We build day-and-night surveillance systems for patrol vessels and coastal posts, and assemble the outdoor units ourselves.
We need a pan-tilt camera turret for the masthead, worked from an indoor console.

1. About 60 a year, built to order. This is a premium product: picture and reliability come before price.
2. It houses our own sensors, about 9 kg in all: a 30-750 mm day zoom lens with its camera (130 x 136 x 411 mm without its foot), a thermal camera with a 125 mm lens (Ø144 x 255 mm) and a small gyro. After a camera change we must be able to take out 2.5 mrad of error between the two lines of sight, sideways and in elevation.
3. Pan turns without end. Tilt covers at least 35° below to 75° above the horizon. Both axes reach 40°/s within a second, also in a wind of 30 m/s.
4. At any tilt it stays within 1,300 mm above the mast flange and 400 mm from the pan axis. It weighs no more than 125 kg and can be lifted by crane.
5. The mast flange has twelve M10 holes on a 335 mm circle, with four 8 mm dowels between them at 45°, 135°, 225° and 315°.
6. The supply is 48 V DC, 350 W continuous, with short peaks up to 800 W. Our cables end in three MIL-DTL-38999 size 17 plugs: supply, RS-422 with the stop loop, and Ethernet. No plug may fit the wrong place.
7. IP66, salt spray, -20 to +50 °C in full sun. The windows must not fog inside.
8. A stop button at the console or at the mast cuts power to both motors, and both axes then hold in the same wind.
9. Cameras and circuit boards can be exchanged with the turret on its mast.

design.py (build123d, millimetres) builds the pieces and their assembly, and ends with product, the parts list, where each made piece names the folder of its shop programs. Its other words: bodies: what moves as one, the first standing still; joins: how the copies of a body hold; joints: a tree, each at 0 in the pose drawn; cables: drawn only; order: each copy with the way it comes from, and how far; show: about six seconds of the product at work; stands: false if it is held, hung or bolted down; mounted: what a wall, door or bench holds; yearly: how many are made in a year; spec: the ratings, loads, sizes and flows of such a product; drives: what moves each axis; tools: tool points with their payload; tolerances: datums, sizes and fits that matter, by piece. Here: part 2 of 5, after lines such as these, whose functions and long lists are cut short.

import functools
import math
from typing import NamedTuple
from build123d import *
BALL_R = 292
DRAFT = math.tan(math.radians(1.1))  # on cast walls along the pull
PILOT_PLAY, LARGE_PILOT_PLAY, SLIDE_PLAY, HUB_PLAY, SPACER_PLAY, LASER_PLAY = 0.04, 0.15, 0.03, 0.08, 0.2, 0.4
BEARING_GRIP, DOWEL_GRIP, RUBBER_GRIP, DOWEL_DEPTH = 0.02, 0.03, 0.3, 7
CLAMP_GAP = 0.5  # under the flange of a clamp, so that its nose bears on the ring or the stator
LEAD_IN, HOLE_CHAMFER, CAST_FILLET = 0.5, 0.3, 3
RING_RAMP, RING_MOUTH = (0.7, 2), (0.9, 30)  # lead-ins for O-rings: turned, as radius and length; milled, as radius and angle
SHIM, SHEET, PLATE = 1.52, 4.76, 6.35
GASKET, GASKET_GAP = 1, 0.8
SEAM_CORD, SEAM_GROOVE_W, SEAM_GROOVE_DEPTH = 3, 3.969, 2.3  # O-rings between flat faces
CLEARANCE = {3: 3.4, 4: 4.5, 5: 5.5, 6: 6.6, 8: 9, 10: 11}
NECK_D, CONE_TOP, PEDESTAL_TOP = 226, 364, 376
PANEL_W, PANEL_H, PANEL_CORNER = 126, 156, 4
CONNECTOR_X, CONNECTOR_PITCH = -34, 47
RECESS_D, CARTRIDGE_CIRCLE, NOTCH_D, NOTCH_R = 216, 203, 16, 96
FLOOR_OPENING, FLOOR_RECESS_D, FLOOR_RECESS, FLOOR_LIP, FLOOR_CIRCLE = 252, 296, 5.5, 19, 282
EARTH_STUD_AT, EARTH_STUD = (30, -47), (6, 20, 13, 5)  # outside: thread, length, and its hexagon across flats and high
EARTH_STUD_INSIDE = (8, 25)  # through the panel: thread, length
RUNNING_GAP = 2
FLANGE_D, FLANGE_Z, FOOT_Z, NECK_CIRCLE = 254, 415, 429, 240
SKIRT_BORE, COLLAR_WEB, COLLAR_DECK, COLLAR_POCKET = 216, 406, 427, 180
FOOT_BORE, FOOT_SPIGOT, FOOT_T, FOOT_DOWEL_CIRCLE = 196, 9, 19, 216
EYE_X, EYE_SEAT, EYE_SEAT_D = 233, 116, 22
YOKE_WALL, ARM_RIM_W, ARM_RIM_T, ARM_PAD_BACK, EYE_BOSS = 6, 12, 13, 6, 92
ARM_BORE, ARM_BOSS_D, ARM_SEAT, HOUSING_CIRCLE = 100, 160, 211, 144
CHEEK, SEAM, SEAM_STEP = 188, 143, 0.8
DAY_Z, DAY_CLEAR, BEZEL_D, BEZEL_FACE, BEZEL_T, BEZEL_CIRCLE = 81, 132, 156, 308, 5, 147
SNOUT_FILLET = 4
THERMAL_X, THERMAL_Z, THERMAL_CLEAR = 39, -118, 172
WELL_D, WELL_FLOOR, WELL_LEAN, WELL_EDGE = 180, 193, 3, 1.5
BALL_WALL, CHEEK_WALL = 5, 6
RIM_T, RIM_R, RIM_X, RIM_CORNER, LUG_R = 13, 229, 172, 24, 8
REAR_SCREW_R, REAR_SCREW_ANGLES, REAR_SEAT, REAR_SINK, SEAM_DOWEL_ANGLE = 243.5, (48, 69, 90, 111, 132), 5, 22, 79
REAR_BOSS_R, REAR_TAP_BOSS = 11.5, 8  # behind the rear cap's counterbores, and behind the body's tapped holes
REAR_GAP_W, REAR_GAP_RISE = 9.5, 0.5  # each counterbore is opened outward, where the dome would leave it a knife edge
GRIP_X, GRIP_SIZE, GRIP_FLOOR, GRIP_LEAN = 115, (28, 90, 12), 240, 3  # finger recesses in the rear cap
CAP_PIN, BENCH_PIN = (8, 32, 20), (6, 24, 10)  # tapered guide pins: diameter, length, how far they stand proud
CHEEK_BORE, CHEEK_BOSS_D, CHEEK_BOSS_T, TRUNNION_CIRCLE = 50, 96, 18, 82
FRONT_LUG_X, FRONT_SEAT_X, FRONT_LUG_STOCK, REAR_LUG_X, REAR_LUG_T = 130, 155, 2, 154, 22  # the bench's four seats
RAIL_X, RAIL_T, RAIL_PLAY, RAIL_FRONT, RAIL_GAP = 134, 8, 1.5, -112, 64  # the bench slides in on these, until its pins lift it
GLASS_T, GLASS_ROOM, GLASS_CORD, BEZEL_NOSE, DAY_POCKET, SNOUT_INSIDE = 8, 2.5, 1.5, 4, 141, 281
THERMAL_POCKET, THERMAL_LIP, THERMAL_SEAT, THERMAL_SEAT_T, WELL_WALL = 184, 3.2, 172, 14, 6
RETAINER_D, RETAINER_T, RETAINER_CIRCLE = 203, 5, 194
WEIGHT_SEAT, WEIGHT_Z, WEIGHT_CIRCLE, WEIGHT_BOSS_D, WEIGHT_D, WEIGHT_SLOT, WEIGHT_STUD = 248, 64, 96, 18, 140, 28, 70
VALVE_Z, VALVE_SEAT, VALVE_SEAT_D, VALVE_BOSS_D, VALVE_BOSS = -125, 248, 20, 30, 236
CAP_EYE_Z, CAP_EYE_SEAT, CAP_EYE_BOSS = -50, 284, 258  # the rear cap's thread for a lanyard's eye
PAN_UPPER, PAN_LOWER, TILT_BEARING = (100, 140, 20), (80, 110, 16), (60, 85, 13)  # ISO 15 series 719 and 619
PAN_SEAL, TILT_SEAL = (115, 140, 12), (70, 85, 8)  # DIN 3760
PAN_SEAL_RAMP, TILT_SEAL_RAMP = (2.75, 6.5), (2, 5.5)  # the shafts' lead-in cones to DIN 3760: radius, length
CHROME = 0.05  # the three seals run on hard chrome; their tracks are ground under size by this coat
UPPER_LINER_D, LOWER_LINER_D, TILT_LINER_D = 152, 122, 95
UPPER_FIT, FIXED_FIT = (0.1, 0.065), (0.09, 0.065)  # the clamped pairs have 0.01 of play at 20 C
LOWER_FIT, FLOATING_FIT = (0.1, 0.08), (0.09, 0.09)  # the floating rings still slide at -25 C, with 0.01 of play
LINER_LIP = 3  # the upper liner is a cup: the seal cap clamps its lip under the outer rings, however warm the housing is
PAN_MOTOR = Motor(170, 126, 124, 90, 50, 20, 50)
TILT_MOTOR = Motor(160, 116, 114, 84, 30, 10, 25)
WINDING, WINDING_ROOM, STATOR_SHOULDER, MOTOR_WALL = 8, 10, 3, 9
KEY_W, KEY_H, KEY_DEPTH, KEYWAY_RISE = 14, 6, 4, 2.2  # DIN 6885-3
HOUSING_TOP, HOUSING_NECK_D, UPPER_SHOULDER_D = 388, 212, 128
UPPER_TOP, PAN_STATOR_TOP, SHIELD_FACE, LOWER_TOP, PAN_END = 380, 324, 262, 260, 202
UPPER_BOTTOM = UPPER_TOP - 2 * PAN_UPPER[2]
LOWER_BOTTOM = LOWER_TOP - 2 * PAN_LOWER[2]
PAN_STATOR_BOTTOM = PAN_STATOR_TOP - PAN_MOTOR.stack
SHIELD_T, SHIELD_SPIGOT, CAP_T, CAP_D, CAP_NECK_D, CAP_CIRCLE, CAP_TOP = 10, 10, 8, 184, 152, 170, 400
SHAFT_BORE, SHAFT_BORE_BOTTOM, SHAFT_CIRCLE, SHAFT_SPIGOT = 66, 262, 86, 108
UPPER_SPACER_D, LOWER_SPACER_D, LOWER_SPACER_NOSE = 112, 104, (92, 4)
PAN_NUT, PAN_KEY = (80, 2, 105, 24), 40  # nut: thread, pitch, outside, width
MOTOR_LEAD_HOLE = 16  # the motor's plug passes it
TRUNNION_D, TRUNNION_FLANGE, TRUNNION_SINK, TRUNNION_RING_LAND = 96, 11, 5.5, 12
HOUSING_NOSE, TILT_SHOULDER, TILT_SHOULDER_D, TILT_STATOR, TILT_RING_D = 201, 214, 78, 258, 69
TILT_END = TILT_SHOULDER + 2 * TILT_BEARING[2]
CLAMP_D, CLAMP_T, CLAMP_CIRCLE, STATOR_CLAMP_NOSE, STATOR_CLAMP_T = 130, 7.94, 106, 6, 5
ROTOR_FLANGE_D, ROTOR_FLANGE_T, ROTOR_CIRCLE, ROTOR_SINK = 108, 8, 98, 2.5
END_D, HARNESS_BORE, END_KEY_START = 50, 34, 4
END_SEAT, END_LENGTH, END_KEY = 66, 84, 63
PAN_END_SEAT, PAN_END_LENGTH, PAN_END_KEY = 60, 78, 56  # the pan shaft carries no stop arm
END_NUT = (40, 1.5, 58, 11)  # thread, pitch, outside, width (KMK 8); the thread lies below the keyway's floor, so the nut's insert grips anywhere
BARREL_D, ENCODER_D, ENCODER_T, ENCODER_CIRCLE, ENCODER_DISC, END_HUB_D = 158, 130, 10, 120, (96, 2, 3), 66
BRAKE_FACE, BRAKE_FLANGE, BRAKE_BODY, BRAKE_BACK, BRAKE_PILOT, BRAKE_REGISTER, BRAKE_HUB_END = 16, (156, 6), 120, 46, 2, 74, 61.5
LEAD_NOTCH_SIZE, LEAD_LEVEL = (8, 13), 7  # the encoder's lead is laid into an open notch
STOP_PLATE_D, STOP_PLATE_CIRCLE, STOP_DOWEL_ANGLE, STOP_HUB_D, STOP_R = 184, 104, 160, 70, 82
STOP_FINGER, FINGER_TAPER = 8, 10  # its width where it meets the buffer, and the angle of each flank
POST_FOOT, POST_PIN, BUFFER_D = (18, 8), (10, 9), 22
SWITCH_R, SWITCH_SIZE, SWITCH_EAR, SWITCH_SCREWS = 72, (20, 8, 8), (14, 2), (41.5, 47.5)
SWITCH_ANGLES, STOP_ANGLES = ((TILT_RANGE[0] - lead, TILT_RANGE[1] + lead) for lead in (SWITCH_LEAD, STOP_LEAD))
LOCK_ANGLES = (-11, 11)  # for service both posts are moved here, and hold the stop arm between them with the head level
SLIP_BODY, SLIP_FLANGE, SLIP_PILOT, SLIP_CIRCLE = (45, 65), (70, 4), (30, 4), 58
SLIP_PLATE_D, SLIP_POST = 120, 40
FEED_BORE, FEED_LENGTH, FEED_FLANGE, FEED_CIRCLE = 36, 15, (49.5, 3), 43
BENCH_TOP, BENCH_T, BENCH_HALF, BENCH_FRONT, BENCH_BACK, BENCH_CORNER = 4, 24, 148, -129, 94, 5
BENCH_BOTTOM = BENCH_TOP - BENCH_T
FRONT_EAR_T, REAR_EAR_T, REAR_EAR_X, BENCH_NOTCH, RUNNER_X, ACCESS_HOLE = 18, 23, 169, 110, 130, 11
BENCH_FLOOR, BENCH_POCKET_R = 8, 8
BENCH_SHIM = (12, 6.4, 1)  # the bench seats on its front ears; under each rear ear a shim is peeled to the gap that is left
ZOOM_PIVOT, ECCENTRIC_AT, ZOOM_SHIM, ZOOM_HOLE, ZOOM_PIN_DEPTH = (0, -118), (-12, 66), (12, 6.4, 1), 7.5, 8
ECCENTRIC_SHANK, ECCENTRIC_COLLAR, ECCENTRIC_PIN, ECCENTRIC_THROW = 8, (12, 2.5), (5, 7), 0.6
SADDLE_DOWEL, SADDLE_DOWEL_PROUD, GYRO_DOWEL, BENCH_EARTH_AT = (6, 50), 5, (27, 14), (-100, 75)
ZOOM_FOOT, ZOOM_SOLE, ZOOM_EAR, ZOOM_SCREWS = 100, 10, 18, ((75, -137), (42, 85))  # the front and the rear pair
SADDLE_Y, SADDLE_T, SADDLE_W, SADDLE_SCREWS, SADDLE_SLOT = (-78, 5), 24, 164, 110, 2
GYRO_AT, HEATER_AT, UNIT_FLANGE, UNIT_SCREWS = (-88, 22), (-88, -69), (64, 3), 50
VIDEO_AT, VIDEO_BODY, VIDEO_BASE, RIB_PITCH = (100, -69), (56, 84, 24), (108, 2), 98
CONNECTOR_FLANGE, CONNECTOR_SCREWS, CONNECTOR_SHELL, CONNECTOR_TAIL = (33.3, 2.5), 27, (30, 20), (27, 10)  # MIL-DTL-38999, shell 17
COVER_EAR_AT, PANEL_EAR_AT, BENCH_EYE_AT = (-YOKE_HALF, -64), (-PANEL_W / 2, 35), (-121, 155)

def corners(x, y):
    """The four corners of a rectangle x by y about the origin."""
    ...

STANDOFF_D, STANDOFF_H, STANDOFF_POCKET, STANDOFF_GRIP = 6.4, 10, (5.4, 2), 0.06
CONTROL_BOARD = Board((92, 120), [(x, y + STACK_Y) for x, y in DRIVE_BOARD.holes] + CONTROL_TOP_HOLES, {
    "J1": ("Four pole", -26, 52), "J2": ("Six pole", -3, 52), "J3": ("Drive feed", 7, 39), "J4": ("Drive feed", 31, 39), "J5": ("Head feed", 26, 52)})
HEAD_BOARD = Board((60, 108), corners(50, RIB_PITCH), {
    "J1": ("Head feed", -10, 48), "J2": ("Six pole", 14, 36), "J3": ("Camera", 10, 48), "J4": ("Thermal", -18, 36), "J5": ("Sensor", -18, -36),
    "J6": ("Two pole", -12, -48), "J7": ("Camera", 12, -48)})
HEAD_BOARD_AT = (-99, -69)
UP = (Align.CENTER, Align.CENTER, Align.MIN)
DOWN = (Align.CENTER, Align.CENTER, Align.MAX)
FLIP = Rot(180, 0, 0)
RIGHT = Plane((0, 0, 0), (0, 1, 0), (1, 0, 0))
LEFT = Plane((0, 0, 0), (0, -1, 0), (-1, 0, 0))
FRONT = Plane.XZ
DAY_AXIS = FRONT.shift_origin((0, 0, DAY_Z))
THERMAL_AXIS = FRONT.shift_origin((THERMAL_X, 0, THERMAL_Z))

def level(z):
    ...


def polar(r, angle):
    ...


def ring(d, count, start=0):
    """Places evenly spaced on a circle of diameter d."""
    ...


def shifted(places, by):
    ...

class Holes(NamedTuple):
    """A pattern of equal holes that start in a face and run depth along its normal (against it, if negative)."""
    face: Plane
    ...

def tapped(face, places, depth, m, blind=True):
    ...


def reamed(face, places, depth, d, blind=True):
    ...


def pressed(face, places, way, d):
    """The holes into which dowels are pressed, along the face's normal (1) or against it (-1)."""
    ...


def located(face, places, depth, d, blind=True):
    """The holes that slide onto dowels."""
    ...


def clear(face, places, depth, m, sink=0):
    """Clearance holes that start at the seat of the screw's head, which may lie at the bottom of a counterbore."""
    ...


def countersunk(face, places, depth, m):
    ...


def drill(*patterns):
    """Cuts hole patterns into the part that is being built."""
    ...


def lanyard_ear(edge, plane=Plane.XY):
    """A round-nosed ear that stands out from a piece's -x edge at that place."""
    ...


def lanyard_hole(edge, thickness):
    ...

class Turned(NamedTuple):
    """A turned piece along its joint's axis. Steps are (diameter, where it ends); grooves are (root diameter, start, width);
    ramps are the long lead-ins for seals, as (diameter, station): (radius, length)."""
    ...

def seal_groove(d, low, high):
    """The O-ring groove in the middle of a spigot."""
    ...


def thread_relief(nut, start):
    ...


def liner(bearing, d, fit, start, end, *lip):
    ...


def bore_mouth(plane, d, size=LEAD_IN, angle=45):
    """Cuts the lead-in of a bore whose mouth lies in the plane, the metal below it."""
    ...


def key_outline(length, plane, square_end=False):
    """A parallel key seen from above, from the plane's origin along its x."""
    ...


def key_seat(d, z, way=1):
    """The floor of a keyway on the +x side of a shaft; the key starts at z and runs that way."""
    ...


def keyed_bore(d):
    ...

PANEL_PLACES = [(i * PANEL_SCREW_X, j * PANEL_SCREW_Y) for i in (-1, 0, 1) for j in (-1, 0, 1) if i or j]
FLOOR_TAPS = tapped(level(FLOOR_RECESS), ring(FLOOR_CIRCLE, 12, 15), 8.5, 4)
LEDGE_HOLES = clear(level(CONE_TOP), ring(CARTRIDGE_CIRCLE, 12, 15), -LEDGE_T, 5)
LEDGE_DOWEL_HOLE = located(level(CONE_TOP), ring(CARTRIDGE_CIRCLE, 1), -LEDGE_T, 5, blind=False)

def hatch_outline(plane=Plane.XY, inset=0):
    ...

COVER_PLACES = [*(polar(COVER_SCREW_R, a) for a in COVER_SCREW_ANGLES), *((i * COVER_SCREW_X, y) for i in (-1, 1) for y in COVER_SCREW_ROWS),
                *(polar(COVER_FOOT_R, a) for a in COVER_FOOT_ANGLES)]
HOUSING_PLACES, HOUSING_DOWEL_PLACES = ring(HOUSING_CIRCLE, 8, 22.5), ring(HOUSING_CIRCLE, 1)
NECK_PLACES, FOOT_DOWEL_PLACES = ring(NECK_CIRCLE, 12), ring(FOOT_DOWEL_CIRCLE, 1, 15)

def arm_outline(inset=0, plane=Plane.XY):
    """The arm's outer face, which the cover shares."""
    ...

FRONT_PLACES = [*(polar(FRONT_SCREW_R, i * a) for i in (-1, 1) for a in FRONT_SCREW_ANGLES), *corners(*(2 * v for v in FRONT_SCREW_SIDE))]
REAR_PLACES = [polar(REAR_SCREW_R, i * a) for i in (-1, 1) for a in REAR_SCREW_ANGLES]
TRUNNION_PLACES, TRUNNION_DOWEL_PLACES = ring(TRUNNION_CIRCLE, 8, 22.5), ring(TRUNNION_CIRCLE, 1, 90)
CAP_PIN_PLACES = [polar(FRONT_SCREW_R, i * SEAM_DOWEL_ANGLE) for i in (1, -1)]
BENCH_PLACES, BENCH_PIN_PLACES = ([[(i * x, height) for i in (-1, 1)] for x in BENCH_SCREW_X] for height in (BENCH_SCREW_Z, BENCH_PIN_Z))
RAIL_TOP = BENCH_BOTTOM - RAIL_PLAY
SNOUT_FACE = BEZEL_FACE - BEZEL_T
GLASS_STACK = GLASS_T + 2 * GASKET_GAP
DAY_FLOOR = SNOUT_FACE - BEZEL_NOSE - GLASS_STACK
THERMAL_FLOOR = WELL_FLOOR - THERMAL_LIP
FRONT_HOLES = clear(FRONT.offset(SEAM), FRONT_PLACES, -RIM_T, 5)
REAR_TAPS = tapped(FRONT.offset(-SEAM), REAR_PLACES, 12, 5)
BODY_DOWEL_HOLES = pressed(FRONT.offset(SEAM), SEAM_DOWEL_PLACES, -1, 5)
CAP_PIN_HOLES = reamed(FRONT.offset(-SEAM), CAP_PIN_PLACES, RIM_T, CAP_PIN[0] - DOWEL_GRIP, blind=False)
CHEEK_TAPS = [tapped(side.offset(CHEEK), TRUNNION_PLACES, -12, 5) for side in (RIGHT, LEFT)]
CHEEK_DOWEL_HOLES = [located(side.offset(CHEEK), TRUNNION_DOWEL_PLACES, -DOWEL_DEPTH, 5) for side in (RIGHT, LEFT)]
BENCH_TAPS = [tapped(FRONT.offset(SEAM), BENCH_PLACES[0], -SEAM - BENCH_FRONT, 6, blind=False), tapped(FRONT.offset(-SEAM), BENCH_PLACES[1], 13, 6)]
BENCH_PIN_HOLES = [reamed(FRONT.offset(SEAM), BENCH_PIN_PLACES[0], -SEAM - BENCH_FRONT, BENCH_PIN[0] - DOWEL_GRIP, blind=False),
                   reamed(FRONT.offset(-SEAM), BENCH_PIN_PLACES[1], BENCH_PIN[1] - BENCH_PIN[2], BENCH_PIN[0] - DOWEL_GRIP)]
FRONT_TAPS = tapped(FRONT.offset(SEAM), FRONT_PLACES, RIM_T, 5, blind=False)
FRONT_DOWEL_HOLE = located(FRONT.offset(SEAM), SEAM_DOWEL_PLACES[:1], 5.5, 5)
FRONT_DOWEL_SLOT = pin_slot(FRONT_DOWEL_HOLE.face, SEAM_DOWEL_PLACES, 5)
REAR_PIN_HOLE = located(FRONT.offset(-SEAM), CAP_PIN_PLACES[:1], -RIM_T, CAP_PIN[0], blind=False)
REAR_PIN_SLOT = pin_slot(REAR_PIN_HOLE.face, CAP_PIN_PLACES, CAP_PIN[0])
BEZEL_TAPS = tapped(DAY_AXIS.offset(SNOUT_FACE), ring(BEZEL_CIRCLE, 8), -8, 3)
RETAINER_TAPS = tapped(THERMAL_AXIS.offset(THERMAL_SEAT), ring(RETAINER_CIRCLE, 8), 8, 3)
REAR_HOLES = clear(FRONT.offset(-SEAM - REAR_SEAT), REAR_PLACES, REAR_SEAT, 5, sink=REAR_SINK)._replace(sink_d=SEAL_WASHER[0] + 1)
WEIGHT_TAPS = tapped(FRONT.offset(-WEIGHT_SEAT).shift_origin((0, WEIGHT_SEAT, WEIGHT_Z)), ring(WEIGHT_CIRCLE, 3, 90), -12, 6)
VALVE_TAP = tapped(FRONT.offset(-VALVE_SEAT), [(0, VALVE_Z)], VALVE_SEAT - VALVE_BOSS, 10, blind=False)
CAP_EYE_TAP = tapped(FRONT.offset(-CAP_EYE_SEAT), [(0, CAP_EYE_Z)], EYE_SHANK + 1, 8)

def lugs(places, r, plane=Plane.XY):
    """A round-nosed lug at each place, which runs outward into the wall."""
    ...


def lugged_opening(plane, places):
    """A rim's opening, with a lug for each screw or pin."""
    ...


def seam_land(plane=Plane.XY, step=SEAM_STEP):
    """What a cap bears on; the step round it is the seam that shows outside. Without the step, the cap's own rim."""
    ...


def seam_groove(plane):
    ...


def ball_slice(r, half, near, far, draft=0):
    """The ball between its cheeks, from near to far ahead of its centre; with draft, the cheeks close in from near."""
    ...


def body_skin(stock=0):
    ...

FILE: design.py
def body_room(stock=0):
    """The hollow between the rims, with the bosses of trunnions and screws, and the bench's lugs and rails, standing into it."""
    inner = SEAM - RIM_T
    with BuildPart() as room:
        add(ball_slice(BALL_R - BALL_WALL, CHEEK - CHEEK_WALL, -inner, inner))
        fillet([e for f in room.faces().filter_by(GeomType.PLANE) for e in f.edges()], CAST_FILLET)
        extrude(lugs(REAR_PLACES, LUG_R, FRONT.offset(-inner)), REAR_TAP_BOSS, mode=Mode.SUBTRACT)
        extrude(lugged_opening(FRONT.offset(inner), FRONT_PLACES), RIM_T + stock)
        extrude(lugged_opening(FRONT.offset(-inner), CAP_PIN_PLACES), -RIM_T - stock)
        for side in (RIGHT, LEFT):
            with Locations(side.offset(CHEEK - CHEEK_BOSS_T)):
                Cylinder(CHEEK_BOSS_D / 2, CHEEK_BOSS_T, align=UP, mode=Mode.SUBTRACT)
                Cylinder(CHEEK_BORE / 2 - stock, CHEEK_BOSS_T + stock, align=UP)
        end = SEAM + stock
        for x, front, back, top in ((FRONT_LUG_X, -end, BENCH_FRONT + FRONT_LUG_STOCK, BENCH_TOP), (REAR_LUG_X, SEAM - REAR_LUG_T, end, BENCH_TOP),
                                    (RAIL_X, RAIL_FRONT, -RAIL_GAP / 2, RAIL_TOP), (RAIL_X, RAIL_GAP / 2, end, RAIL_TOP)):
            with Locations(*((i * (x + CHEEK) / 2, (front + back) / 2, top) for i in (-1, 1))):
                Box(CHEEK - x, back - front, top - RAIL_TOP + RAIL_T, align=DOWN, mode=Mode.SUBTRACT)
    return room.part


def make_head_body():
    with BuildPart() as body:
        add(body_skin())
        add(body_room(), mode=Mode.SUBTRACT)
        for way in (1, -1):
            extrude(seam_groove(FRONT.offset(way * SEAM)), -way * SEAM_GROOVE_DEPTH, mode=Mode.SUBTRACT)
            with BuildSketch(FRONT.offset(way * SEAM)):
                Circle(BALL_R)
                add(seam_land(), mode=Mode.SUBTRACT)
            extrude(amount=-way * SEAM_STEP, mode=Mode.SUBTRACT)
        with Locations(FRONT.offset(-BENCH_FRONT)):
            Box(2 * FRONT_SEAT_X, 4 * BENCH_T, FRONT_LUG_STOCK, align=DOWN, mode=Mode.SUBTRACT)
        for side in (RIGHT, LEFT):
            bore_mouth(side.offset(CHEEK), CHEEK_BORE, *RING_MOUTH)
        drill(FRONT_HOLES, REAR_TAPS, BODY_DOWEL_HOLES, CAP_PIN_HOLES, *CHEEK_TAPS, *CHEEK_DOWEL_HOLES, *BENCH_TAPS, *BENCH_PIN_HOLES)
    return body.part


def cap_dome(way, stock=0):
    """The outside of the front (1) or rear (-1) cap."""
    return ball_slice(BALL_R, CHEEK + stock * DRAFT, way * (SEAM - stock), way * 2 * BALL_R, DRAFT)


def cap_hollow(way):
    """The inside of a cap, beyond its rim."""
    with BuildPart() as hollow:
        add(ball_slice(BALL_R - BALL_WALL, CHEEK - BALL_WALL - RIM_T * DRAFT, way * (SEAM + RIM_T), way * 2 * BALL_R, DRAFT))
        fillet([e for f in hollow.faces().filter_by(GeomType.PLANE) for e in f.edges()], CAST_FILLET)
    return hollow.part


def cone_on(axis, d, start, end, lean):
    """A cone on a window's axis: d across at start, widening by lean for each millimetre toward end."""
    with BuildPart() as cone:
        with Locations(axis.offset(min(start, end))):
            radii = d / 2, d / 2 + lean * abs(end - start)
            Cone(*(radii if end > start else radii[::-1]), abs(end - start), align=UP)
    return cone.part


def front_cap_skin(stock=0):
    """The dome with the day window's snout and the thermal window's well."""
    with BuildPart() as skin:
        add(cap_dome(1, stock))
        add(cone_on(DAY_AXIS, BEZEL_D - 2 * stock * DRAFT, SNOUT_FACE + stock, WELL_FLOOR, DRAFT))
        fillet(skin.edges(Select.NEW).filter_by(GeomType.BSPLINE), SNOUT_FILLET)
        add(cone_on(THERMAL_AXIS, WELL_D, WELL_FLOOR, BEZEL_FACE, math.tan(math.radians(WELL_LEAN))), mode=Mode.SUBTRACT)
        fillet(skin.edges(Select.NEW).filter_by(GeomType.BSPLINE), WELL_EDGE)
    return skin.part


def front_cap_room(stock=0):
    with BuildPart() as room:
        add(cap_hollow(1))
        extrude(lugged_opening(FRONT.offset(SEAM - stock), FRONT_PLACES), RIM_T + stock)
        add(cone_on(THERMAL_AXIS, WELL_D + 2 * WELL_WALL, THERMAL_SEAT, BEZEL_FACE, math.tan(math.radians(WELL_LEAN))), mode=Mode.SUBTRACT)
        with Locations(THERMAL_AXIS.offset(THERMAL_SEAT - stock)):
            Cylinder(RETAINER_D / 2, THERMAL_SEAT_T + stock, align=UP, mode=Mode.SUBTRACT)
            Cylinder(THERMAL_CLEAR / 2 - stock, WELL_FLOOR - THERMAL_SEAT + stock, align=UP)
        with Locations(DAY_AXIS.offset(SNOUT_INSIDE)):
            Cylinder(BEZEL_D / 2, SNOUT_FACE - SNOUT_INSIDE, align=UP, mode=Mode.SUBTRACT)
            Cylinder(DAY_CLEAR / 2 - stock, SNOUT_FACE - SNOUT_INSIDE + stock, align=UP)
            Cylinder(BEZEL_D / 2 - WELL_WALL, SNOUT_INSIDE - (BALL_R + WELL_FLOOR) / 2 + WELL_WALL, align=DOWN)
    return room.part


def make_front_cap():
    with BuildPart() as cap:
        add(front_cap_skin())
        add(front_cap_room(), mode=Mode.SUBTRACT)
        with Locations(DAY_AXIS.offset(DAY_FLOOR)):
            Cylinder(DAY_POCKET / 2, SNOUT_FACE - DAY_FLOOR, align=UP, mode=Mode.SUBTRACT)
        with Locations(THERMAL_AXIS.offset(THERMAL_SEAT)):
            Cylinder(THERMAL_POCKET / 2, THERMAL_FLOOR - THERMAL_SEAT, align=UP, mode=Mode.SUBTRACT)
        bore_mouth(DAY_AXIS.offset(SNOUT_FACE), DAY_POCKET)
        bore_mouth(THERMAL_AXIS.offset(THERMAL_SEAT).reverse(), THERMAL_POCKET)
        extrude(FRONT_DOWEL_SLOT, FRONT_DOWEL_HOLE.depth, mode=Mode.SUBTRACT)
        drill(FRONT_TAPS, FRONT_DOWEL_HOLE, BEZEL_TAPS, RETAINER_TAPS)
    return cap.part


def finger_recesses(grow=0):
    """The two hollows by which the rear cap is held; grown, the walls behind them."""
    width, length, corner = GRIP_SIZE
    with BuildPart() as recesses:
        with BuildSketch(FRONT.offset(grow - GRIP_FLOOR).reverse()), Locations((-GRIP_X, 0), (GRIP_X, 0)):
            RectangleRounded(width + 2 * grow, length + 2 * grow, corner + grow)
        extrude(amount=BALL_R - GRIP_FLOOR, taper=-GRIP_LEAN)
        fillet([e for f in recesses.faces().group_by(Axis.Y)[0] for e in f.edges()], CAST_FILLET + grow)
    return recesses.part


def rear_cap_skin(stock=0):
    with BuildPart() as skin:
        add(cap_dome(-1, stock))
        add(finger_recesses(), mode=Mode.SUBTRACT)
    return skin.part


def rear_cap_room(stock=0):
    with BuildPart() as room:
        add(cap_hollow(-1))
        extrude(lugs(REAR_PLACES, REAR_BOSS_R, FRONT.offset(-SEAM)), SEAM - BALL_R, mode=Mode.SUBTRACT)
        add(finger_recesses(BALL_WALL), mode=Mode.SUBTRACT)
        extrude(lugged_opening(FRONT.offset(stock - SEAM), CAP_PIN_PLACES), -RIM_T - stock)
        with Locations(*(seat * Pos(0, 0, stock) for seat in WEIGHT_TAPS.seats)):
            Cylinder(WEIGHT_BOSS_D / 2, BALL_R - WEIGHT_SEAT + stock, align=DOWN, mode=Mode.SUBTRACT)
        with Locations(FRONT.offset(-VALVE_BOSS) * Pos(0, VALVE_Z)):
            Cylinder(VALVE_BOSS_D / 2, BALL_R - VALVE_BOSS, align=DOWN, mode=Mode.SUBTRACT)
        with Locations(FRONT.offset(-CAP_EYE_BOSS) * Pos(0, CAP_EYE_Z)):
            Cylinder(VALVE_BOSS_D / 2, BALL_R - CAP_EYE_BOSS, align=DOWN, mode=Mode.SUBTRACT)
    return room.part


def make_rear_cap():
    with BuildPart() as cap:
        add(rear_cap_skin())
        add(rear_cap_room(), mode=Mode.SUBTRACT)
        with Locations(*VALVE_TAP.seats):
            Cylinder(VALVE_SEAT_D / 2, BALL_R - VALVE_SEAT, align=UP, mode=Mode.SUBTRACT)
        with Locations(*CAP_EYE_TAP.seats):
            Cylinder(EYE_SEAT_D / 2, BALL_R - CAP_EYE_SEAT, align=UP, mode=Mode.SUBTRACT)
        extrude(lugs(REAR_PLACES, REAR_GAP_W / 2, REAR_HOLES.face.offset(-REAR_GAP_RISE)), -REAR_SINK, mode=Mode.SUBTRACT)
        extrude(REAR_PIN_SLOT, REAR_PIN_HOLE.depth, mode=Mode.SUBTRACT)
        drill(REAR_HOLES, REAR_PIN_HOLE, WEIGHT_TAPS, VALVE_TAP, CAP_EYE_TAP)
    return cap.part


# ================================================================ the braked shaft end that both axes share
ARM_END = BRAKE_HUB_END + PLATE
STOP_FACE = BRAKE_BACK + PLATE
POST_TOP = POST_FOOT[1] + POST_PIN[1]
STOP_POST = Turned(0, (POST_FOOT, (POST_PIN[0], POST_TOP)), ((CLEARANCE[6], POST_TOP),))
ENCODER_PLACES, BRAKE_PLACES, STOP_PLATE_PLACES = ring(ENCODER_CIRCLE, 4, 45), ring(HOUSING_CIRCLE, 4, 45), ring(STOP_PLATE_CIRCLE, 4, 25)
ENCODER_HOLES = clear(level(ENCODER_T), ENCODER_PLACES, -ENCODER_T, 3)
BRAKE_HOLES = clear(level(BRAKE_FLANGE[1]), BRAKE_PLACES, -BRAKE_FLANGE[1], 5)
BRAKE_TAPS = tapped(level(BRAKE_BACK - BRAKE_FACE), STOP_PLATE_PLACES, -12, 5)
# One dowel clocks each of encoder, brake and stop plate; the brake takes its own in a radial slot.
ENCODER_DOWEL_HOLE = located(level(0), ring(ENCODER_CIRCLE, 1), ENCODER_T, 4, blind=False)
STOP_PLATE_DOWEL_HOLE = located(level(PLATE), ring(STOP_PLATE_CIRCLE, 1, STOP_DOWEL_ANGLE), -PLATE, 4, blind=False)
BRAKE_BACK_DOWEL_HOLE = pressed(BRAKE_TAPS.face, STOP_PLATE_DOWEL_HOLE.places, -1, 4)
STOP_PLATE_HOLES = clear(level(PLATE), STOP_PLATE_PLACES, -PLATE, 5)
BUFFER_TAPS = tapped(level(PLATE), [polar(STOP_R, angle) for angle in STOP_ANGLES], -PLATE, 6, blind=False)
LOCK_TAPS = tapped(level(PLATE), [polar(STOP_R, angle) for angle in LOCK_ANGLES], -PLATE, 6, blind=False)
HOLDER_TAP = tapped(level(PLATE), [(0, -STOP_R)], -PLATE, 4, blind=False)
SWITCH_TAPS = tapped(level(PLATE), [polar(r, angle) for angle in SWITCH_ANGLES for r in SWITCH_SCREWS], -PLATE, 3, blind=False)
SLIP_FACE = BRAKE_BACK + SLIP_POST + SHEET
SLIP_PLATE_HOLES = clear(level(SHEET), STOP_PLATE_PLACES, -SHEET, 5)
SLIP_TAPS = tapped(level(SHEET), ring(SLIP_CIRCLE, 4, 70), -SHEET, 3, blind=False)
SLIP_HOLES = clear(level(SLIP_FLANGE[1]), SLIP_TAPS.places, -SLIP_FLANGE[1], 3)


def lead_notch(face):
    """The way for the encoder's lead through the rim under the brake."""
    width, _ = LEAD_NOTCH_SIZE
    with BuildSketch(face) as notch, Locations((0, -(BARREL_D + ENCODER_D) / 4)):
        SlotCenterToCenter((BARREL_D - ENCODER_D) / 2 + 2, width, rotation=90)
    return notch.sketch


def set_screw_hole(z, r):
    """The radial hole on the +x side for the screw that keys a stator."""
    return tapped(RIGHT.offset(r), [(0, z)], -MOTOR_WALL - 1, 5, blind=False)


def turned(shape, *patterns):
    with BuildPart() as piece:
        revolve(shape.section(), Axis.Z)
        drill(*patterns)
    return piece.part


def flat_ring(outside, bore, thickness, *patterns):
    with BuildPart() as flat:
        with BuildSketch():
            Circle(outside / 2)
            Circle(bore / 2, mode=Mode.SUBTRACT)
        extrude(amount=thickness)
        drill(*patterns)
    return flat.part


def make_stop_plate():
    return flat_ring(STOP_PLATE_D, BRAKE_REGISTER + LASER_PLAY, PLATE, STOP_PLATE_HOLES, STOP_PLATE_DOWEL_HOLE, BUFFER_TAPS, LOCK_TAPS, HOLDER_TAP, SWITCH_TAPS)


def stop_arm_outline():
    flank = [(r, STOP_FINGER / 2 + (STOP_R - r) * math.tan(math.radians(FINGER_TAPER))) for r in (0, STOP_R + STOP_FINGER / 2)]
    with BuildSketch() as arm:
        Circle(STOP_HUB_D / 2)
        Polygon(*((r, -half) for r, half in flank), *flank[::-1], align=None)
        fillet([v for v in arm.vertices() if v.X < STOP_R], 2 * STOP_FINGER)
        fillet(arm.vertices().group_by(Axis.X)[-1], STOP_FINGER / 4)
    return arm.sketch


def make_stop_arm():
    with BuildPart() as arm:
        extrude(stop_arm_outline(), PLATE)
        extrude(keyed_bore(END_D + LASER_PLAY), PLATE, mode=Mode.SUBTRACT)
    return arm.part


def make_end_washer():
    """It carries the nut's force over the shaft's shoulder to the hub, and keeps the key in."""
    return flat_ring(END_NUT[2], END_NUT[0] + LASER_PLAY, SHEET)


def make_stop_post():
    return turned(STOP_POST)


def make_slip_ring_plate():
    return flat_ring(SLIP_PLATE_D, SLIP_PILOT[0] + SPACER_PLAY, SHEET, SLIP_PLATE_HOLES, SLIP_TAPS)


# ================================================================ pan cartridge
PAN_BODY_D = PAN_MOTOR.d + 2 * MOTOR_WALL
SHAFT_D, LINER_SEAT = PAN_SEAL[0] - 2 * CHROME, UPPER_BOTTOM - LINER_LIP
SEAL_FLOOR = CAP_TOP - PAN_SEAL[2]
NUT_TOP, SHAFT_SHOULDER, CAP_SEAT, SHIELD_TOP = PAN_END - PAN_END_SEAT, COLLAR_WEB - 1, HOUSING_TOP + CLAMP_GAP, SHIELD_FACE + SHIELD_SPIGOT
ENCODER_SEAT = (END_D + BEARING_GRIP, BRAKE_FACE - 1)  # ground with the bearings' seats, so that the scale runs true
PAN_SHAFT = Turned(
    PAN_END - PAN_END_LENGTH,
    ((END_NUT[0], NUT_TOP), (END_D - HUB_PLAY, PAN_END - ENCODER_SEAT[1]), (ENCODER_SEAT[0], PAN_END), (PAN_NUT[0], LOWER_BOTTOM + 1),
     (PAN_LOWER[0] + BEARING_GRIP, PAN_STATOR_BOTTOM + 1), (PAN_MOTOR.bore - SLIDE_PLAY, UPPER_BOTTOM + 1), (PAN_UPPER[0] + BEARING_GRIP, UPPER_TOP),
     (SHAFT_D, SHAFT_SHOULDER), (SHAFT_SPIGOT - PILOT_PLAY, FLANGE_Z)),
    ((HARNESS_BORE, SHAFT_BORE_BOTTOM), (SHAFT_BORE, FLANGE_Z)),
    (thread_relief(END_NUT, NUT_TOP - 2 * END_NUT[1]), thread_relief(PAN_NUT, LOWER_BOTTOM + 1 - 2 * PAN_NUT[1]),
     seal_groove(SHAFT_SPIGOT - PILOT_PLAY, COLLAR_WEB, FLANGE_Z)),
    {(SHAFT_D, SHAFT_SHOULDER): PAN_SEAL_RAMP})
PAN_HOUSING = Turned(
    SHIELD_FACE,
    ((PAN_BODY_D, CONE_TOP), (RECESS_D - LARGE_PILOT_PLAY, PEDESTAL_TOP), (HOUSING_NECK_D, HOUSING_TOP)),
    ((PAN_MOTOR.d, PAN_STATOR_TOP), (PAN_MOTOR.d - 2 * STATOR_SHOULDER, PAN_STATOR_TOP + WINDING_ROOM), (UPPER_SHOULDER_D, LINER_SEAT), (UPPER_LINER_D, HOUSING_TOP)),
    (seal_groove(RECESS_D - LARGE_PILOT_PLAY, CONE_TOP, PEDESTAL_TOP),), {(UPPER_LINER_D, HOUSING_TOP): RING_RAMP})
SEAL_CAP = Turned(
    UPPER_TOP,
    ((UPPER_LINER_D - PILOT_PLAY, CAP_SEAT), (CAP_D, CAP_SEAT + CAP_T), (CAP_NECK_D, CAP_TOP)),
    ((UPPER_SHOULDER_D, SEAL_FLOOR), (PAN_SEAL[1], CAP_TOP)),
    (seal_groove(UPPER_LINER_D - PILOT_PLAY, UPPER_TOP, HOUSING_TOP),))
# The end shield seats on the housing's face. Its spigot stops short of the stator, which is bonded into its bore and keyed by the set screw.
END_SHIELD = Turned(
    PAN_END - BRAKE_FACE,
    ((BARREL_D, SHIELD_FACE - SHIELD_T), (PAN_BODY_D, SHIELD_FACE), (PAN_MOTOR.d - PILOT_PLAY, SHIELD_TOP)),
    ((ENCODER_D, PAN_END), (PAN_LOWER[1] + 1, LOWER_BOTTOM), (LOWER_LINER_D, SHIELD_FACE), (PAN_MOTOR.d - 2 * STATOR_SHOULDER, SHIELD_TOP)))
UPPER_LINER = liner(PAN_UPPER, UPPER_LINER_D, UPPER_FIT, LINER_SEAT, UPPER_TOP - CLAMP_GAP, (UPPER_SHOULDER_D, UPPER_BOTTOM))
LOWER_LINER = liner(PAN_LOWER, LOWER_LINER_D, LOWER_FIT, LOWER_BOTTOM, LOWER_TOP)
UPPER_SPACER = Turned(PAN_STATOR_TOP, ((UPPER_SPACER_D, UPPER_BOTTOM),), ((PAN_MOTOR.bore + SPACER_PLAY, UPPER_BOTTOM),))
LOWER_SPACER = Turned(
    LOWER_TOP, ((LOWER_SPACER_NOSE[0], LOWER_TOP + LOWER_SPACER_NOSE[1]), (LOWER_SPACER_D, PAN_STATOR_BOTTOM)), ((PAN_LOWER[0] + SPACER_PLAY, PAN_STATOR_BOTTOM),))

SHAFT_PLACES, SHAFT_DOWEL_PLACES = ring(SHAFT_CIRCLE, 8, 22.5), ring(SHAFT_CIRCLE, 1)
CAP_PLACES, SHIELD_PLACES = ring(CAP_CIRCLE, 6), ring(PAN_MOTOR.d + MOTOR_WALL, 6, 30)
SHAFT_TAPS = tapped(PAN_SHAFT.face(FLANGE_Z), SHAFT_PLACES, -15, 8)

SHAFT_DOWEL_HOLE = reamed(PAN_SHAFT.face(FLANGE_Z), SHAFT_DOWEL_PLACES, -12, 8 - DOWEL_GRIP)
CAP_TAPS = tapped(PAN_HOUSING.face(HOUSING_TOP), CAP_PLACES, -10, 5)
CARTRIDGE_TAPS = tapped(PAN_HOUSING.face(CONE_TOP), LEDGE_HOLES.places, 12.5, 5)
CARTRIDGE_DOWEL_HOLE = pressed(PAN_HOUSING.face(CONE_TOP), LEDGE_DOWEL_HOLE.places, 1, 5)
SHIELD_TAPS = tapped(PAN_HOUSING.face(SHIELD_FACE), SHIELD_PLACES, 11.5, 4)
SHIELD_DOWEL_SEAT = pressed(PAN_HOUSING.face(SHIELD_FACE), ring(PAN_MOTOR.d + MOTOR_WALL, 1), 1, 4)
PAN_SET_HOLE = set_screw_hole(PAN_STATOR_TOP - PAN_MOTOR.stack / 2 - SHIELD_FACE, PAN_BODY_D / 2)
MOTOR_LEAD_Z = PAN_STATOR_TOP + WINDING_ROOM / 2
PAN_MOTOR_LEAD = Holes(FRONT.offset(-PAN_BODY_D / 2), [(0, PAN_STATOR_TOP + 1 - SHIELD_FACE)], MOTOR_WALL + 2 * STATOR_SHOULDER, MOTOR_LEAD_HOLE)
CAP_HOLES = clear(SEAL_CAP.face(CAP_SEAT + CAP_T), CAP_PLACES, -CAP_T, 5)
SHIELD_HOLES = clear(END_SHIELD.face(SHIELD_FACE), SHIELD_PLACES, -SHIELD_T, 4)
SHIELD_DOWEL_HOLE = located(END_SHIELD.face(SHIELD_FACE), SHIELD_DOWEL_SEAT.places, -SHIELD_T, 4, blind=False)
SHIELD_ENCODER_TAPS = tapped(END_SHIELD.face(PAN_END), ENCODER_PLACES, 7.5, 3)
SHIELD_BRAKE_TAPS = tapped(END_SHIELD.face(END_SHIELD.start), BRAKE_PLACES, 11.5, 5)
SHIELD_END_DOWELS = [pressed(SHIELD_ENCODER_TAPS.face, ENCODER_DOWEL_HOLE.places, 1, 4), pressed(SHIELD_BRAKE_TAPS.face, HOUSING_DOWEL_PLACES, 1, 4)]
SHIELD_BRAKE_FACE = Plane(FLIP)
ROTOR_KEY_Z = PAN_STATOR_BOTTOM + (PAN_MOTOR.stack - PAN_KEY) / 2
ROTOR_KEYWAY = key_seat(PAN_MOTOR.bore, ROTOR_KEY_Z - PAN_SHAFT.start)
PAN_END_KEYWAY = key_seat(END_D, PAN_END_LENGTH - END_KEY_START, -1)


def make_pan_shaft():
    with BuildPart() as shaft:
        revolve(PAN_SHAFT.section(), Axis.Z)
        extrude(key_outline(PAN_KEY, ROTOR_KEYWAY), KEY_H, mode=Mode.SUBTRACT)
        extrude(key_outline(PAN_END_SEAT + KEY_W, PAN_END_KEYWAY), KEY_H, mode=Mode.SUBTRACT)
        drill(SHAFT_TAPS, SHAFT_DOWEL_HOLE)
    return shaft.part


def make_pan_housing():
    return turned(PAN_HOUSING, CAP_TAPS, CARTRIDGE_TAPS, CARTRIDGE_DOWEL_HOLE, SHIELD_TAPS, SHIELD_DOWEL_SEAT, PAN_SET_HOLE, PAN_MOTOR_LEAD)


def make_seal_cap():
    return turned(SEAL_CAP, CAP_HOLES)


def make_end_shield():
    with BuildPart() as shield:
        revolve(END_SHIELD.section(), Axis.Z)
        extrude(lead_notch(SHIELD_BRAKE_FACE), -LEAD_NOTCH_SIZE[1], mode=Mode.SUBTRACT)
        drill(SHIELD_HOLES, SHIELD_DOWEL_HOLE, SHIELD_ENCODER_TAPS, SHIELD_BRAKE_TAPS, *SHIELD_END_DOWELS)
    return shield.part


def make_upper_liner():
    return turned(UPPER_LINER)


def make_lower_liner():
    return turned(LOWER_LINER)


def make_upper_spacer():
    return turned(UPPER_SPACER)


def make_lower_spacer():
    return turned(LOWER_SPACER)


# ================================================================ collar: it turns with the yoke, and its skirt shields the pan seal
COLLAR_TOP = FOOT_Z + FOOT_SPIGOT
COLLAR = Turned(
    PEDESTAL_TOP + RUNNING_GAP,
    ((NECK_D, FLANGE_Z), (FLANGE_D, FOOT_Z), (FOOT_BORE - LARGE_PILOT_PLAY, COLLAR_TOP)),
    ((SKIRT_BORE, COLLAR_WEB), (SHAFT_SPIGOT, FLANGE_Z), (HARNESS_BORE, COLLAR_DECK), (COLLAR_POCKET, COLLAR_TOP)),
    (seal_groove(FOOT_BORE - LARGE_PILOT_PLAY, FOOT_Z, COLLAR_TOP),), {(SHAFT_SPIGOT, COLLAR_WEB): RING_RAMP})
NECK_HOLES = clear(COLLAR.face(FOOT_Z), NECK_PLACES, FLANGE_Z - FOOT_Z, 6)
SHAFT_HOLES = clear(COLLAR.face(COLLAR_DECK), SHAFT_PLACES, FLANGE_Z - COLLAR_DECK, 8)
COLLAR_SHAFT_DOWEL = located(COLLAR.face(COLLAR_DECK), SHAFT_DOWEL_PLACES, FLANGE_Z - COLLAR_DECK, 8, blind=False)
COLLAR_FOOT_DOWEL = reamed(COLLAR.face(FOOT_Z), FOOT_DOWEL_PLACES, -8, 6 - DOWEL_GRIP)


def make_collar():
    return turned(COLLAR, NECK_HOLES, SHAFT_HOLES, COLLAR_SHAFT_DOWEL, COLLAR_FOOT_DOWEL)


# ================================================================ tilt joint
TILT_BODY_D = TILT_MOTOR.d + 2 * MOTOR_WALL
TILT_STATOR_END = TILT_STATOR + TILT_MOTOR.stack
MOTOR_HOUSING_END = TILT_STATOR_END + STATOR_CLAMP_NOSE
MOTOR_FLOOR, CLAMP_SEAT = TILT_END - CLAMP_GAP, MOTOR_HOUSING_END + CLAMP_GAP
TRUNNION_START, TRUNNION_SEAT, TRACK_D = CHEEK - CHEEK_BOSS_T, CHEEK + TRUNNION_FLANGE - TRUNNION_SINK, TILT_SEAL[0] - 2 * CHROME
TRUNNION = Turned(
    TRUNNION_START,
    ((CHEEK_BORE - PILOT_PLAY, CHEEK), (TRUNNION_D, CHEEK + TRUNNION_FLANGE), (TRACK_D, TILT_SHOULDER), (TILT_BEARING[0] + BEARING_GRIP, TILT_END - 1),
     (ENCODER_SEAT[0], TILT_END + ENCODER_SEAT[1]), (END_D - HUB_PLAY, TILT_END + END_SEAT), (END_NUT[0], TILT_END + END_LENGTH)),
    ((FEED_BORE, TRUNNION_START + FEED_LENGTH + 1), (HARNESS_BORE, TILT_END + END_LENGTH)),
    (seal_groove(CHEEK_BORE - PILOT_PLAY, CHEEK - TRUNNION_RING_LAND, CHEEK), thread_relief(END_NUT, TILT_END + END_SEAT)),
    {(TRACK_D, TILT_SHOULDER): TILT_SEAL_RAMP, (FEED_BORE, TRUNNION_START): RING_RAMP})
HOUSING_SPIGOT = (ARM_BORE - HUB_PLAY, ARM_SEAT)
HOUSING_BORES = ((TILT_SEAL[1], HOUSING_NOSE + TILT_SEAL[2]), (TILT_SHOULDER_D, TILT_SHOULDER))
HOUSING_GROOVE = seal_groove(ARM_BORE - HUB_PLAY, HOUSING_NOSE, ARM_SEAT)
MOTOR_HOUSING = Turned(
    HOUSING_NOSE, (HOUSING_SPIGOT, (TILT_BODY_D, MOTOR_HOUSING_END)),
    (*HOUSING_BORES, (TILT_LINER_D, MOTOR_FLOOR), (TILT_MOTOR.d - 2 * STATOR_SHOULDER, TILT_STATOR), (TILT_MOTOR.d, MOTOR_HOUSING_END)), (HOUSING_GROOVE,))
BRAKE_HOUSING = Turned(
    HOUSING_NOSE, (HOUSING_SPIGOT, (BARREL_D, TILT_END + BRAKE_FACE)),
    (*HOUSING_BORES, (TILT_LINER_D, TILT_END), (ENCODER_D, TILT_END + BRAKE_FACE)), (HOUSING_GROOVE,))
TILT_LINER, FLOATING_LINER = (liner(TILT_BEARING, TILT_LINER_D, fit, TILT_SHOULDER, MOTOR_FLOOR) for fit in (FIXED_FIT, FLOATING_FIT))
ROTOR_HUB = Turned(
    TILT_END,
    ((TILT_RING_D, TILT_STATOR - ROTOR_FLANGE_T), (ROTOR_FLANGE_D, TILT_STATOR), (TILT_MOTOR.bore - PILOT_PLAY, TILT_STATOR_END), (TILT_RING_D, TILT_END + ARM_END)),
    ((END_D, TILT_END + ARM_END),))
STATOR_CLAMP = Turned(
    TILT_STATOR_END, ((TILT_MOTOR.d - PILOT_PLAY, CLAMP_SEAT), (TILT_BODY_D, CLAMP_SEAT + STATOR_CLAMP_T)),
    ((TILT_MOTOR.d - 2 * STATOR_SHOULDER, CLAMP_SEAT + STATOR_CLAMP_T),))
BEARING_SPACER = Turned(
    TILT_SHOULDER, ((TILT_RING_D, TILT_SHOULDER + TILT_BEARING[2]),), ((TILT_BEARING[0] + SPACER_PLAY, TILT_SHOULDER + TILT_BEARING[2]),))

CLAMP_PLACES, ROTOR_PLACES, STATOR_PLACES = ring(CLAMP_CIRCLE, 6), ring(ROTOR_CIRCLE, 6, 30), ring(TILT_MOTOR.d + MOTOR_WALL, 6, 30)
TRUNNION_HOLES = clear(TRUNNION.face(TRUNNION_SEAT), TRUNNION_PLACES, CHEEK - TRUNNION_SEAT, 5, sink=TRUNNION_SINK)
TRUNNION_DOWEL_HOLE = reamed(TRUNNION.face(CHEEK), TRUNNION_DOWEL_PLACES, TRUNNION_FLANGE, 5 - DOWEL_GRIP, blind=False)
FEED_TAPS = tapped(TRUNNION.face(TRUNNION_START), ring(FEED_CIRCLE, 4, 45), 6, 3)
FEED_HOLES = clear(level(FEED_FLANGE[1]), FEED_TAPS.places, -FEED_FLANGE[1], 3)
TRUNNION_KEYWAY = key_seat(END_D, TILT_END + END_KEY_START - TRUNNION.start)
MOTOR_HOUSING_HOLES = clear(MOTOR_HOUSING.face(ARM_SEAT), HOUSING_PLACES, MOTOR_FLOOR - ARM_SEAT, 5)
CLAMP_TAPS = tapped(MOTOR_HOUSING.face(MOTOR_FLOOR), CLAMP_PLACES, -9, 4)
STATOR_TAPS = tapped(MOTOR_HOUSING.face(MOTOR_HOUSING_END), STATOR_PLACES, -9, 4)
TILT_SET_HOLE = set_screw_hole(TILT_STATOR_END - TILT_MOTOR.stack / 3 - HOUSING_NOSE, TILT_BODY_D / 2)
BRAKE_HOUSING_HOLES = clear(BRAKE_HOUSING.face(TILT_END), HOUSING_PLACES, ARM_SEAT - TILT_END, 5, sink=BRAKE_FACE)
HOUSING_ENCODER_TAPS = tapped(BRAKE_HOUSING.face(TILT_END), ENCODER_PLACES, -7.5, 3)
HOUSING_BRAKE_TAPS = tapped(BRAKE_HOUSING.face(TILT_END + BRAKE_FACE), BRAKE_PLACES, -11.5, 5)
HOUSING_END_DOWELS = [pressed(HOUSING_ENCODER_TAPS.face, ENCODER_DOWEL_HOLE.places, -1, 4), pressed(HOUSING_BRAKE_TAPS.face, HOUSING_DOWEL_PLACES, -1, 4)]
HOUSING_DOWEL_HOLE = located(MOTOR_HOUSING.face(ARM_SEAT), HOUSING_DOWEL_PLACES, DOWEL_DEPTH + 1, 5)
ROTOR_TAPS = tapped(ROTOR_HUB.face(TILT_STATOR - ROTOR_FLANGE_T), ROTOR_PLACES, ROTOR_FLANGE_T, 4, blind=False)
ROTOR_HOLES = clear(level(TILT_MOTOR.stack - ROTOR_SINK), ROTOR_PLACES, ROTOR_SINK - TILT_MOTOR.stack, 4, sink=ROTOR_SINK)
STATOR_CLAMP_HOLES = clear(STATOR_CLAMP.face(CLAMP_SEAT + STATOR_CLAMP_T), STATOR_PLACES, -STATOR_CLAMP_T, 4)
CLAMP_HOLES = countersunk(level(CLAMP_T), CLAMP_PLACES, -CLAMP_T, 4)  # the heads lie flush, clear of the rotor hub


def make_trunnion():
    with BuildPart() as trunnion:
        revolve(TRUNNION.section(), Axis.Z)
        extrude(key_outline(END_SEAT + KEY_W, TRUNNION_KEYWAY), KEY_H, mode=Mode.SUBTRACT)
        drill(TRUNNION_HOLES, TRUNNION_DOWEL_HOLE, FEED_TAPS)
    return trunnion.part


def make_motor_housing():
    return turned(MOTOR_HOUSING, MOTOR_HOUSING_HOLES, HOUSING_DOWEL_HOLE, CLAMP_TAPS, STATOR_TAPS, TILT_SET_HOLE)


def make_brake_housing():
    with BuildPart() as housing:
        revolve(BRAKE_HOUSING.section(), Axis.Z)
        extrude(lead_notch(HOUSING_BRAKE_TAPS.face), -LEAD_NOTCH_SIZE[1], mode=Mode.SUBTRACT)
        drill(BRAKE_HOUSING_HOLES, HOUSING_DOWEL_HOLE, HOUSING_ENCODER_TAPS, HOUSING_BRAKE_TAPS, *HOUSING_END_DOWELS)
    return housing.part


def make_tilt_liner():
    return turned(TILT_LINER)


def make_floating_liner():
    return turned(FLOATING_LINER)


def make_rotor_hub():
    with BuildPart() as hub:
        revolve(ROTOR_HUB.section(), Axis.Z)
        Box(END_D / 2 + KEYWAY_RISE, KEY_W, ARM_END, align=(Align.MIN, Align.CENTER, Align.MIN), mode=Mode.SUBTRACT)
        drill(ROTOR_TAPS)
    return hub.part


def make_stator_clamp():
    return turned(STATOR_CLAMP, STATOR_CLAMP_HOLES)


def make_bearing_spacer():
    return turned(BEARING_SPACER)


def make_bearing_clamp():
    return flat_ring(CLAMP_D, TILT_SHOULDER_D, CLAMP_T, CLAMP_HOLES)


# ================================================================ windows
BEZEL = Turned(SNOUT_FACE - BEZEL_NOSE, ((DAY_POCKET - SPACER_PLAY, SNOUT_FACE), (BEZEL_D, BEZEL_FACE)), ((DAY_CLEAR, BEZEL_FACE),))
RETAINER_END = THERMAL_FLOOR - GLASS_STACK
RETAINER = Turned(THERMAL_SEAT - RETAINER_T, ((RETAINER_D, THERMAL_SEAT), (THERMAL_POCKET - SPACER_PLAY, RETAINER_END)), ((THERMAL_CLEAR, RETAINER_END),))
BEZEL_HOLES = countersunk(BEZEL.face(BEZEL_FACE), BEZEL_TAPS.places, -BEZEL_T, 3)
RETAINER_HOLES = clear(RETAINER.face(RETAINER.start), RETAINER_TAPS.places, RETAINER_T, 3)


def make_bezel():
    return turned(BEZEL, BEZEL_HOLES)


def make_retainer():
    return turned(RETAINER, RETAINER_HOLES)


def make_day_gasket():
    return flat_ring(DAY_POCKET - LEAD_IN, DAY_CLEAR + LEAD_IN, GASKET)


def make_thermal_gasket():
    return flat_ring(THERMAL_POCKET - LEAD_IN, THERMAL_CLEAR + LEAD_IN, GASKET)


# ================================================================ plates and gaskets
FLOOR_D = FLOOR_RECESS_D - 2 * LEAD_IN
FLOOR_Z = FLOOR_RECESS - SHEET  # the floor plate seats in its recess, metal to metal
CONNECTOR_PLACES = [(CONNECTOR_X, k * CONNECTOR_PITCH) for k in (1, 0, -1)]
FLOOR_HOLES = countersunk(level(0), FLOOR_TAPS.places, SHEET, 4)
STANDOFF_POCKETS = Holes(level(0), CONTROL_BOARD.holes, STANDOFF_POCKET[1], STANDOFF_POCKET[0])
PANEL_HOLES = clear(level(SHEET), PANEL_PLACES, -SHEET, 4)
VENT_TAP = tapped(level(SHEET), [(0, 0)], -SHEET, 8, blind=False)
EARTH_STUD_TAP = tapped(level(SHEET), [EARTH_STUD_AT], -SHEET, EARTH_STUD_INSIDE[0], blind=False)
CONNECTOR_HOLES = Holes(level(SHEET), CONNECTOR_PLACES, -SHEET, CONNECTOR_TAIL[0] + LEAD_IN)
FLANGE_PLACES = corners(CONNECTOR_SCREWS, CONNECTOR_SCREWS)
CONNECTOR_TAPS = tapped(level(SHEET), [p for at in CONNECTOR_PLACES for p in shifted(FLANGE_PLACES, at)], -SHEET, 3, blind=False)


def make_floor_plate():
    with BuildPart() as plate:
        Cylinder(FLOOR_D / 2, SHEET, align=UP)
        drill(FLOOR_HOLES)
    return plate.part


def panel_outline():
    with BuildSketch() as panel:
        RectangleRounded(PANEL_W, PANEL_H, PANEL_CORNER)
    return panel.sketch


def make_service_plate():
    with BuildPart() as plate:
        extrude(panel_outline(), SHEET)
        extrude(lanyard_ear(PANEL_EAR_AT), SHEET)
        drill(PANEL_HOLES, VENT_TAP, STANDOFF_POCKETS, lanyard_hole(PANEL_EAR_AT, SHEET))
    return plate.part


def make_connector_panel():
    with BuildPart() as panel:
        extrude(panel_outline(), SHEET)
        drill(PANEL_HOLES, CONNECTOR_HOLES, CONNECTOR_TAPS, EARTH_STUD_TAP)
    return panel.part


def make_panel_gasket():
    with BuildPart() as gasket:
        extrude(panel_outline(), GASKET)
        extrude(hatch_outline(), GASKET, mode=Mode.SUBTRACT)
        drill(clear(level(0), PANEL_PLACES, GASKET, 4))
    return gasket.part


def connector_flange():
    with BuildSketch() as flange:
        RectangleRounded(CONNECTOR_FLANGE[0], CONNECTOR_FLANGE[0], (CONNECTOR_FLANGE[0] - CONNECTOR_SCREWS) / 2)
    return flange.sketch


def make_connector_gasket():
    with BuildPart() as gasket:
        extrude(connector_flange(), GASKET)
        Hole(CONNECTOR_HOLES.d / 2)
        drill(clear(level(0), FLANGE_PLACES, GASKET, 3))
    return gasket.part


def make_cover_gasket():
    with BuildPart() as gasket:
        extrude(arm_outline(), GASKET)
        extrude(arm_outline(ARM_RIM_W), GASKET, mode=Mode.SUBTRACT)
        drill(clear(level(0), COVER_PLACES, GASKET, 4))
    return gasket.part


# ================================================================ camera bench
REAR_EAR_FACE = SEAM + BENCH_SHIM[2]
BENCH_END, FRONT_EAR_BACK = REAR_EAR_FACE + REAR_EAR_T, BENCH_FRONT + FRONT_EAR_T
POCKET_FLOOR = BENCH_BOTTOM + BENCH_FLOOR
SADDLE_TOP = BENCH_BOTTOM + SADDLE_SLOT
SADDLE_H = SADDLE_TOP - THERMAL_Z
ZOOM_PLACES = [(i * x, y) for i in (-1, 1) for x, y in ZOOM_SCREWS]
UNIT_PLACES = corners(UNIT_SCREWS, UNIT_SCREWS)
VIDEO_PLACES = [(0, -RIB_PITCH / 2), (0, RIB_PITCH / 2)]
ZOOM_SEAT = BENCH_TOP + ZOOM_SHIM[2]
GYRO_DOWEL_PLACES = [(i * GYRO_DOWEL[0], i * GYRO_DOWEL[1]) for i in (-1, 1)]
BENCH_HOLES = [clear(FRONT.offset(-FRONT_EAR_BACK), BENCH_PLACES[0], FRONT_EAR_T, 6), clear(FRONT.offset(-BENCH_END), BENCH_PLACES[1], REAR_EAR_T, 6)]
EAR_PIN_HOLES = [located(FRONT.offset(-BENCH_FRONT), BENCH_PIN_PLACES[0], -BENCH_PIN[2] - 1, BENCH_PIN[0]),
                 located(FRONT.offset(-BENCH_END), BENCH_PIN_PLACES[1], REAR_EAR_T, BENCH_PIN[0], blind=False)]
ACCESS_HOLES = Holes(FRONT.offset(-BENCH_END), BENCH_PLACES[0], REAR_EAR_T + 2 * BENCH_CORNER, ACCESS_HOLE)  # for the front screws and their driver
ZOOM_TAPS = tapped(level(BENCH_TOP), ZOOM_PLACES, -14, 6)
PIVOT_HOLE = reamed(level(BENCH_TOP), [ZOOM_PIVOT], -12, 6 - DOWEL_GRIP)
ECCENTRIC_HOLE = located(level(BENCH_TOP - ECCENTRIC_COLLAR[1]), [ECCENTRIC_AT], ECCENTRIC_COLLAR[1] - BENCH_T, ECCENTRIC_SHANK, blind=False)._replace(
    sink_d=ECCENTRIC_COLLAR[0] + LEAD_IN, sink=ECCENTRIC_COLLAR[1])
SADDLE_KEY_HOLES = located(level(SADDLE_TOP), [(THERMAL_X, y) for y in SADDLE_Y], SADDLE_DOWEL_PROUD + 1, SADDLE_DOWEL[0])
GYRO_DOWEL_SEATS = reamed(level(BENCH_BOTTOM), shifted([(x, -y) for x, y in GYRO_DOWEL_PLACES], GYRO_AT), BENCH_FLOOR, 4 - DOWEL_GRIP, blind=False)
SADDLE_HOLES = clear(level(POCKET_FLOOR), [(THERMAL_X + i * SADDLE_SCREWS / 2, y) for y in SADDLE_Y for i in (-1, 1)], SADDLE_SLOT - BENCH_FLOOR, 6)
UNIT_TAPS = tapped(level(BENCH_BOTTOM), shifted(UNIT_PLACES, GYRO_AT) + shifted(UNIT_PLACES, HEATER_AT), BENCH_FLOOR, 4, blind=False)
POST_TAPS = tapped(level(BENCH_TOP), shifted(HEAD_BOARD.holes, HEAD_BOARD_AT), -7.5, 3)
VIDEO_TAPS = tapped(level(BENCH_TOP), shifted(VIDEO_PLACES, VIDEO_AT), -9.5, 4)
BENCH_EARTH_TAP = tapped(level(BENCH_TOP), [BENCH_EARTH_AT], -9.5, 4)
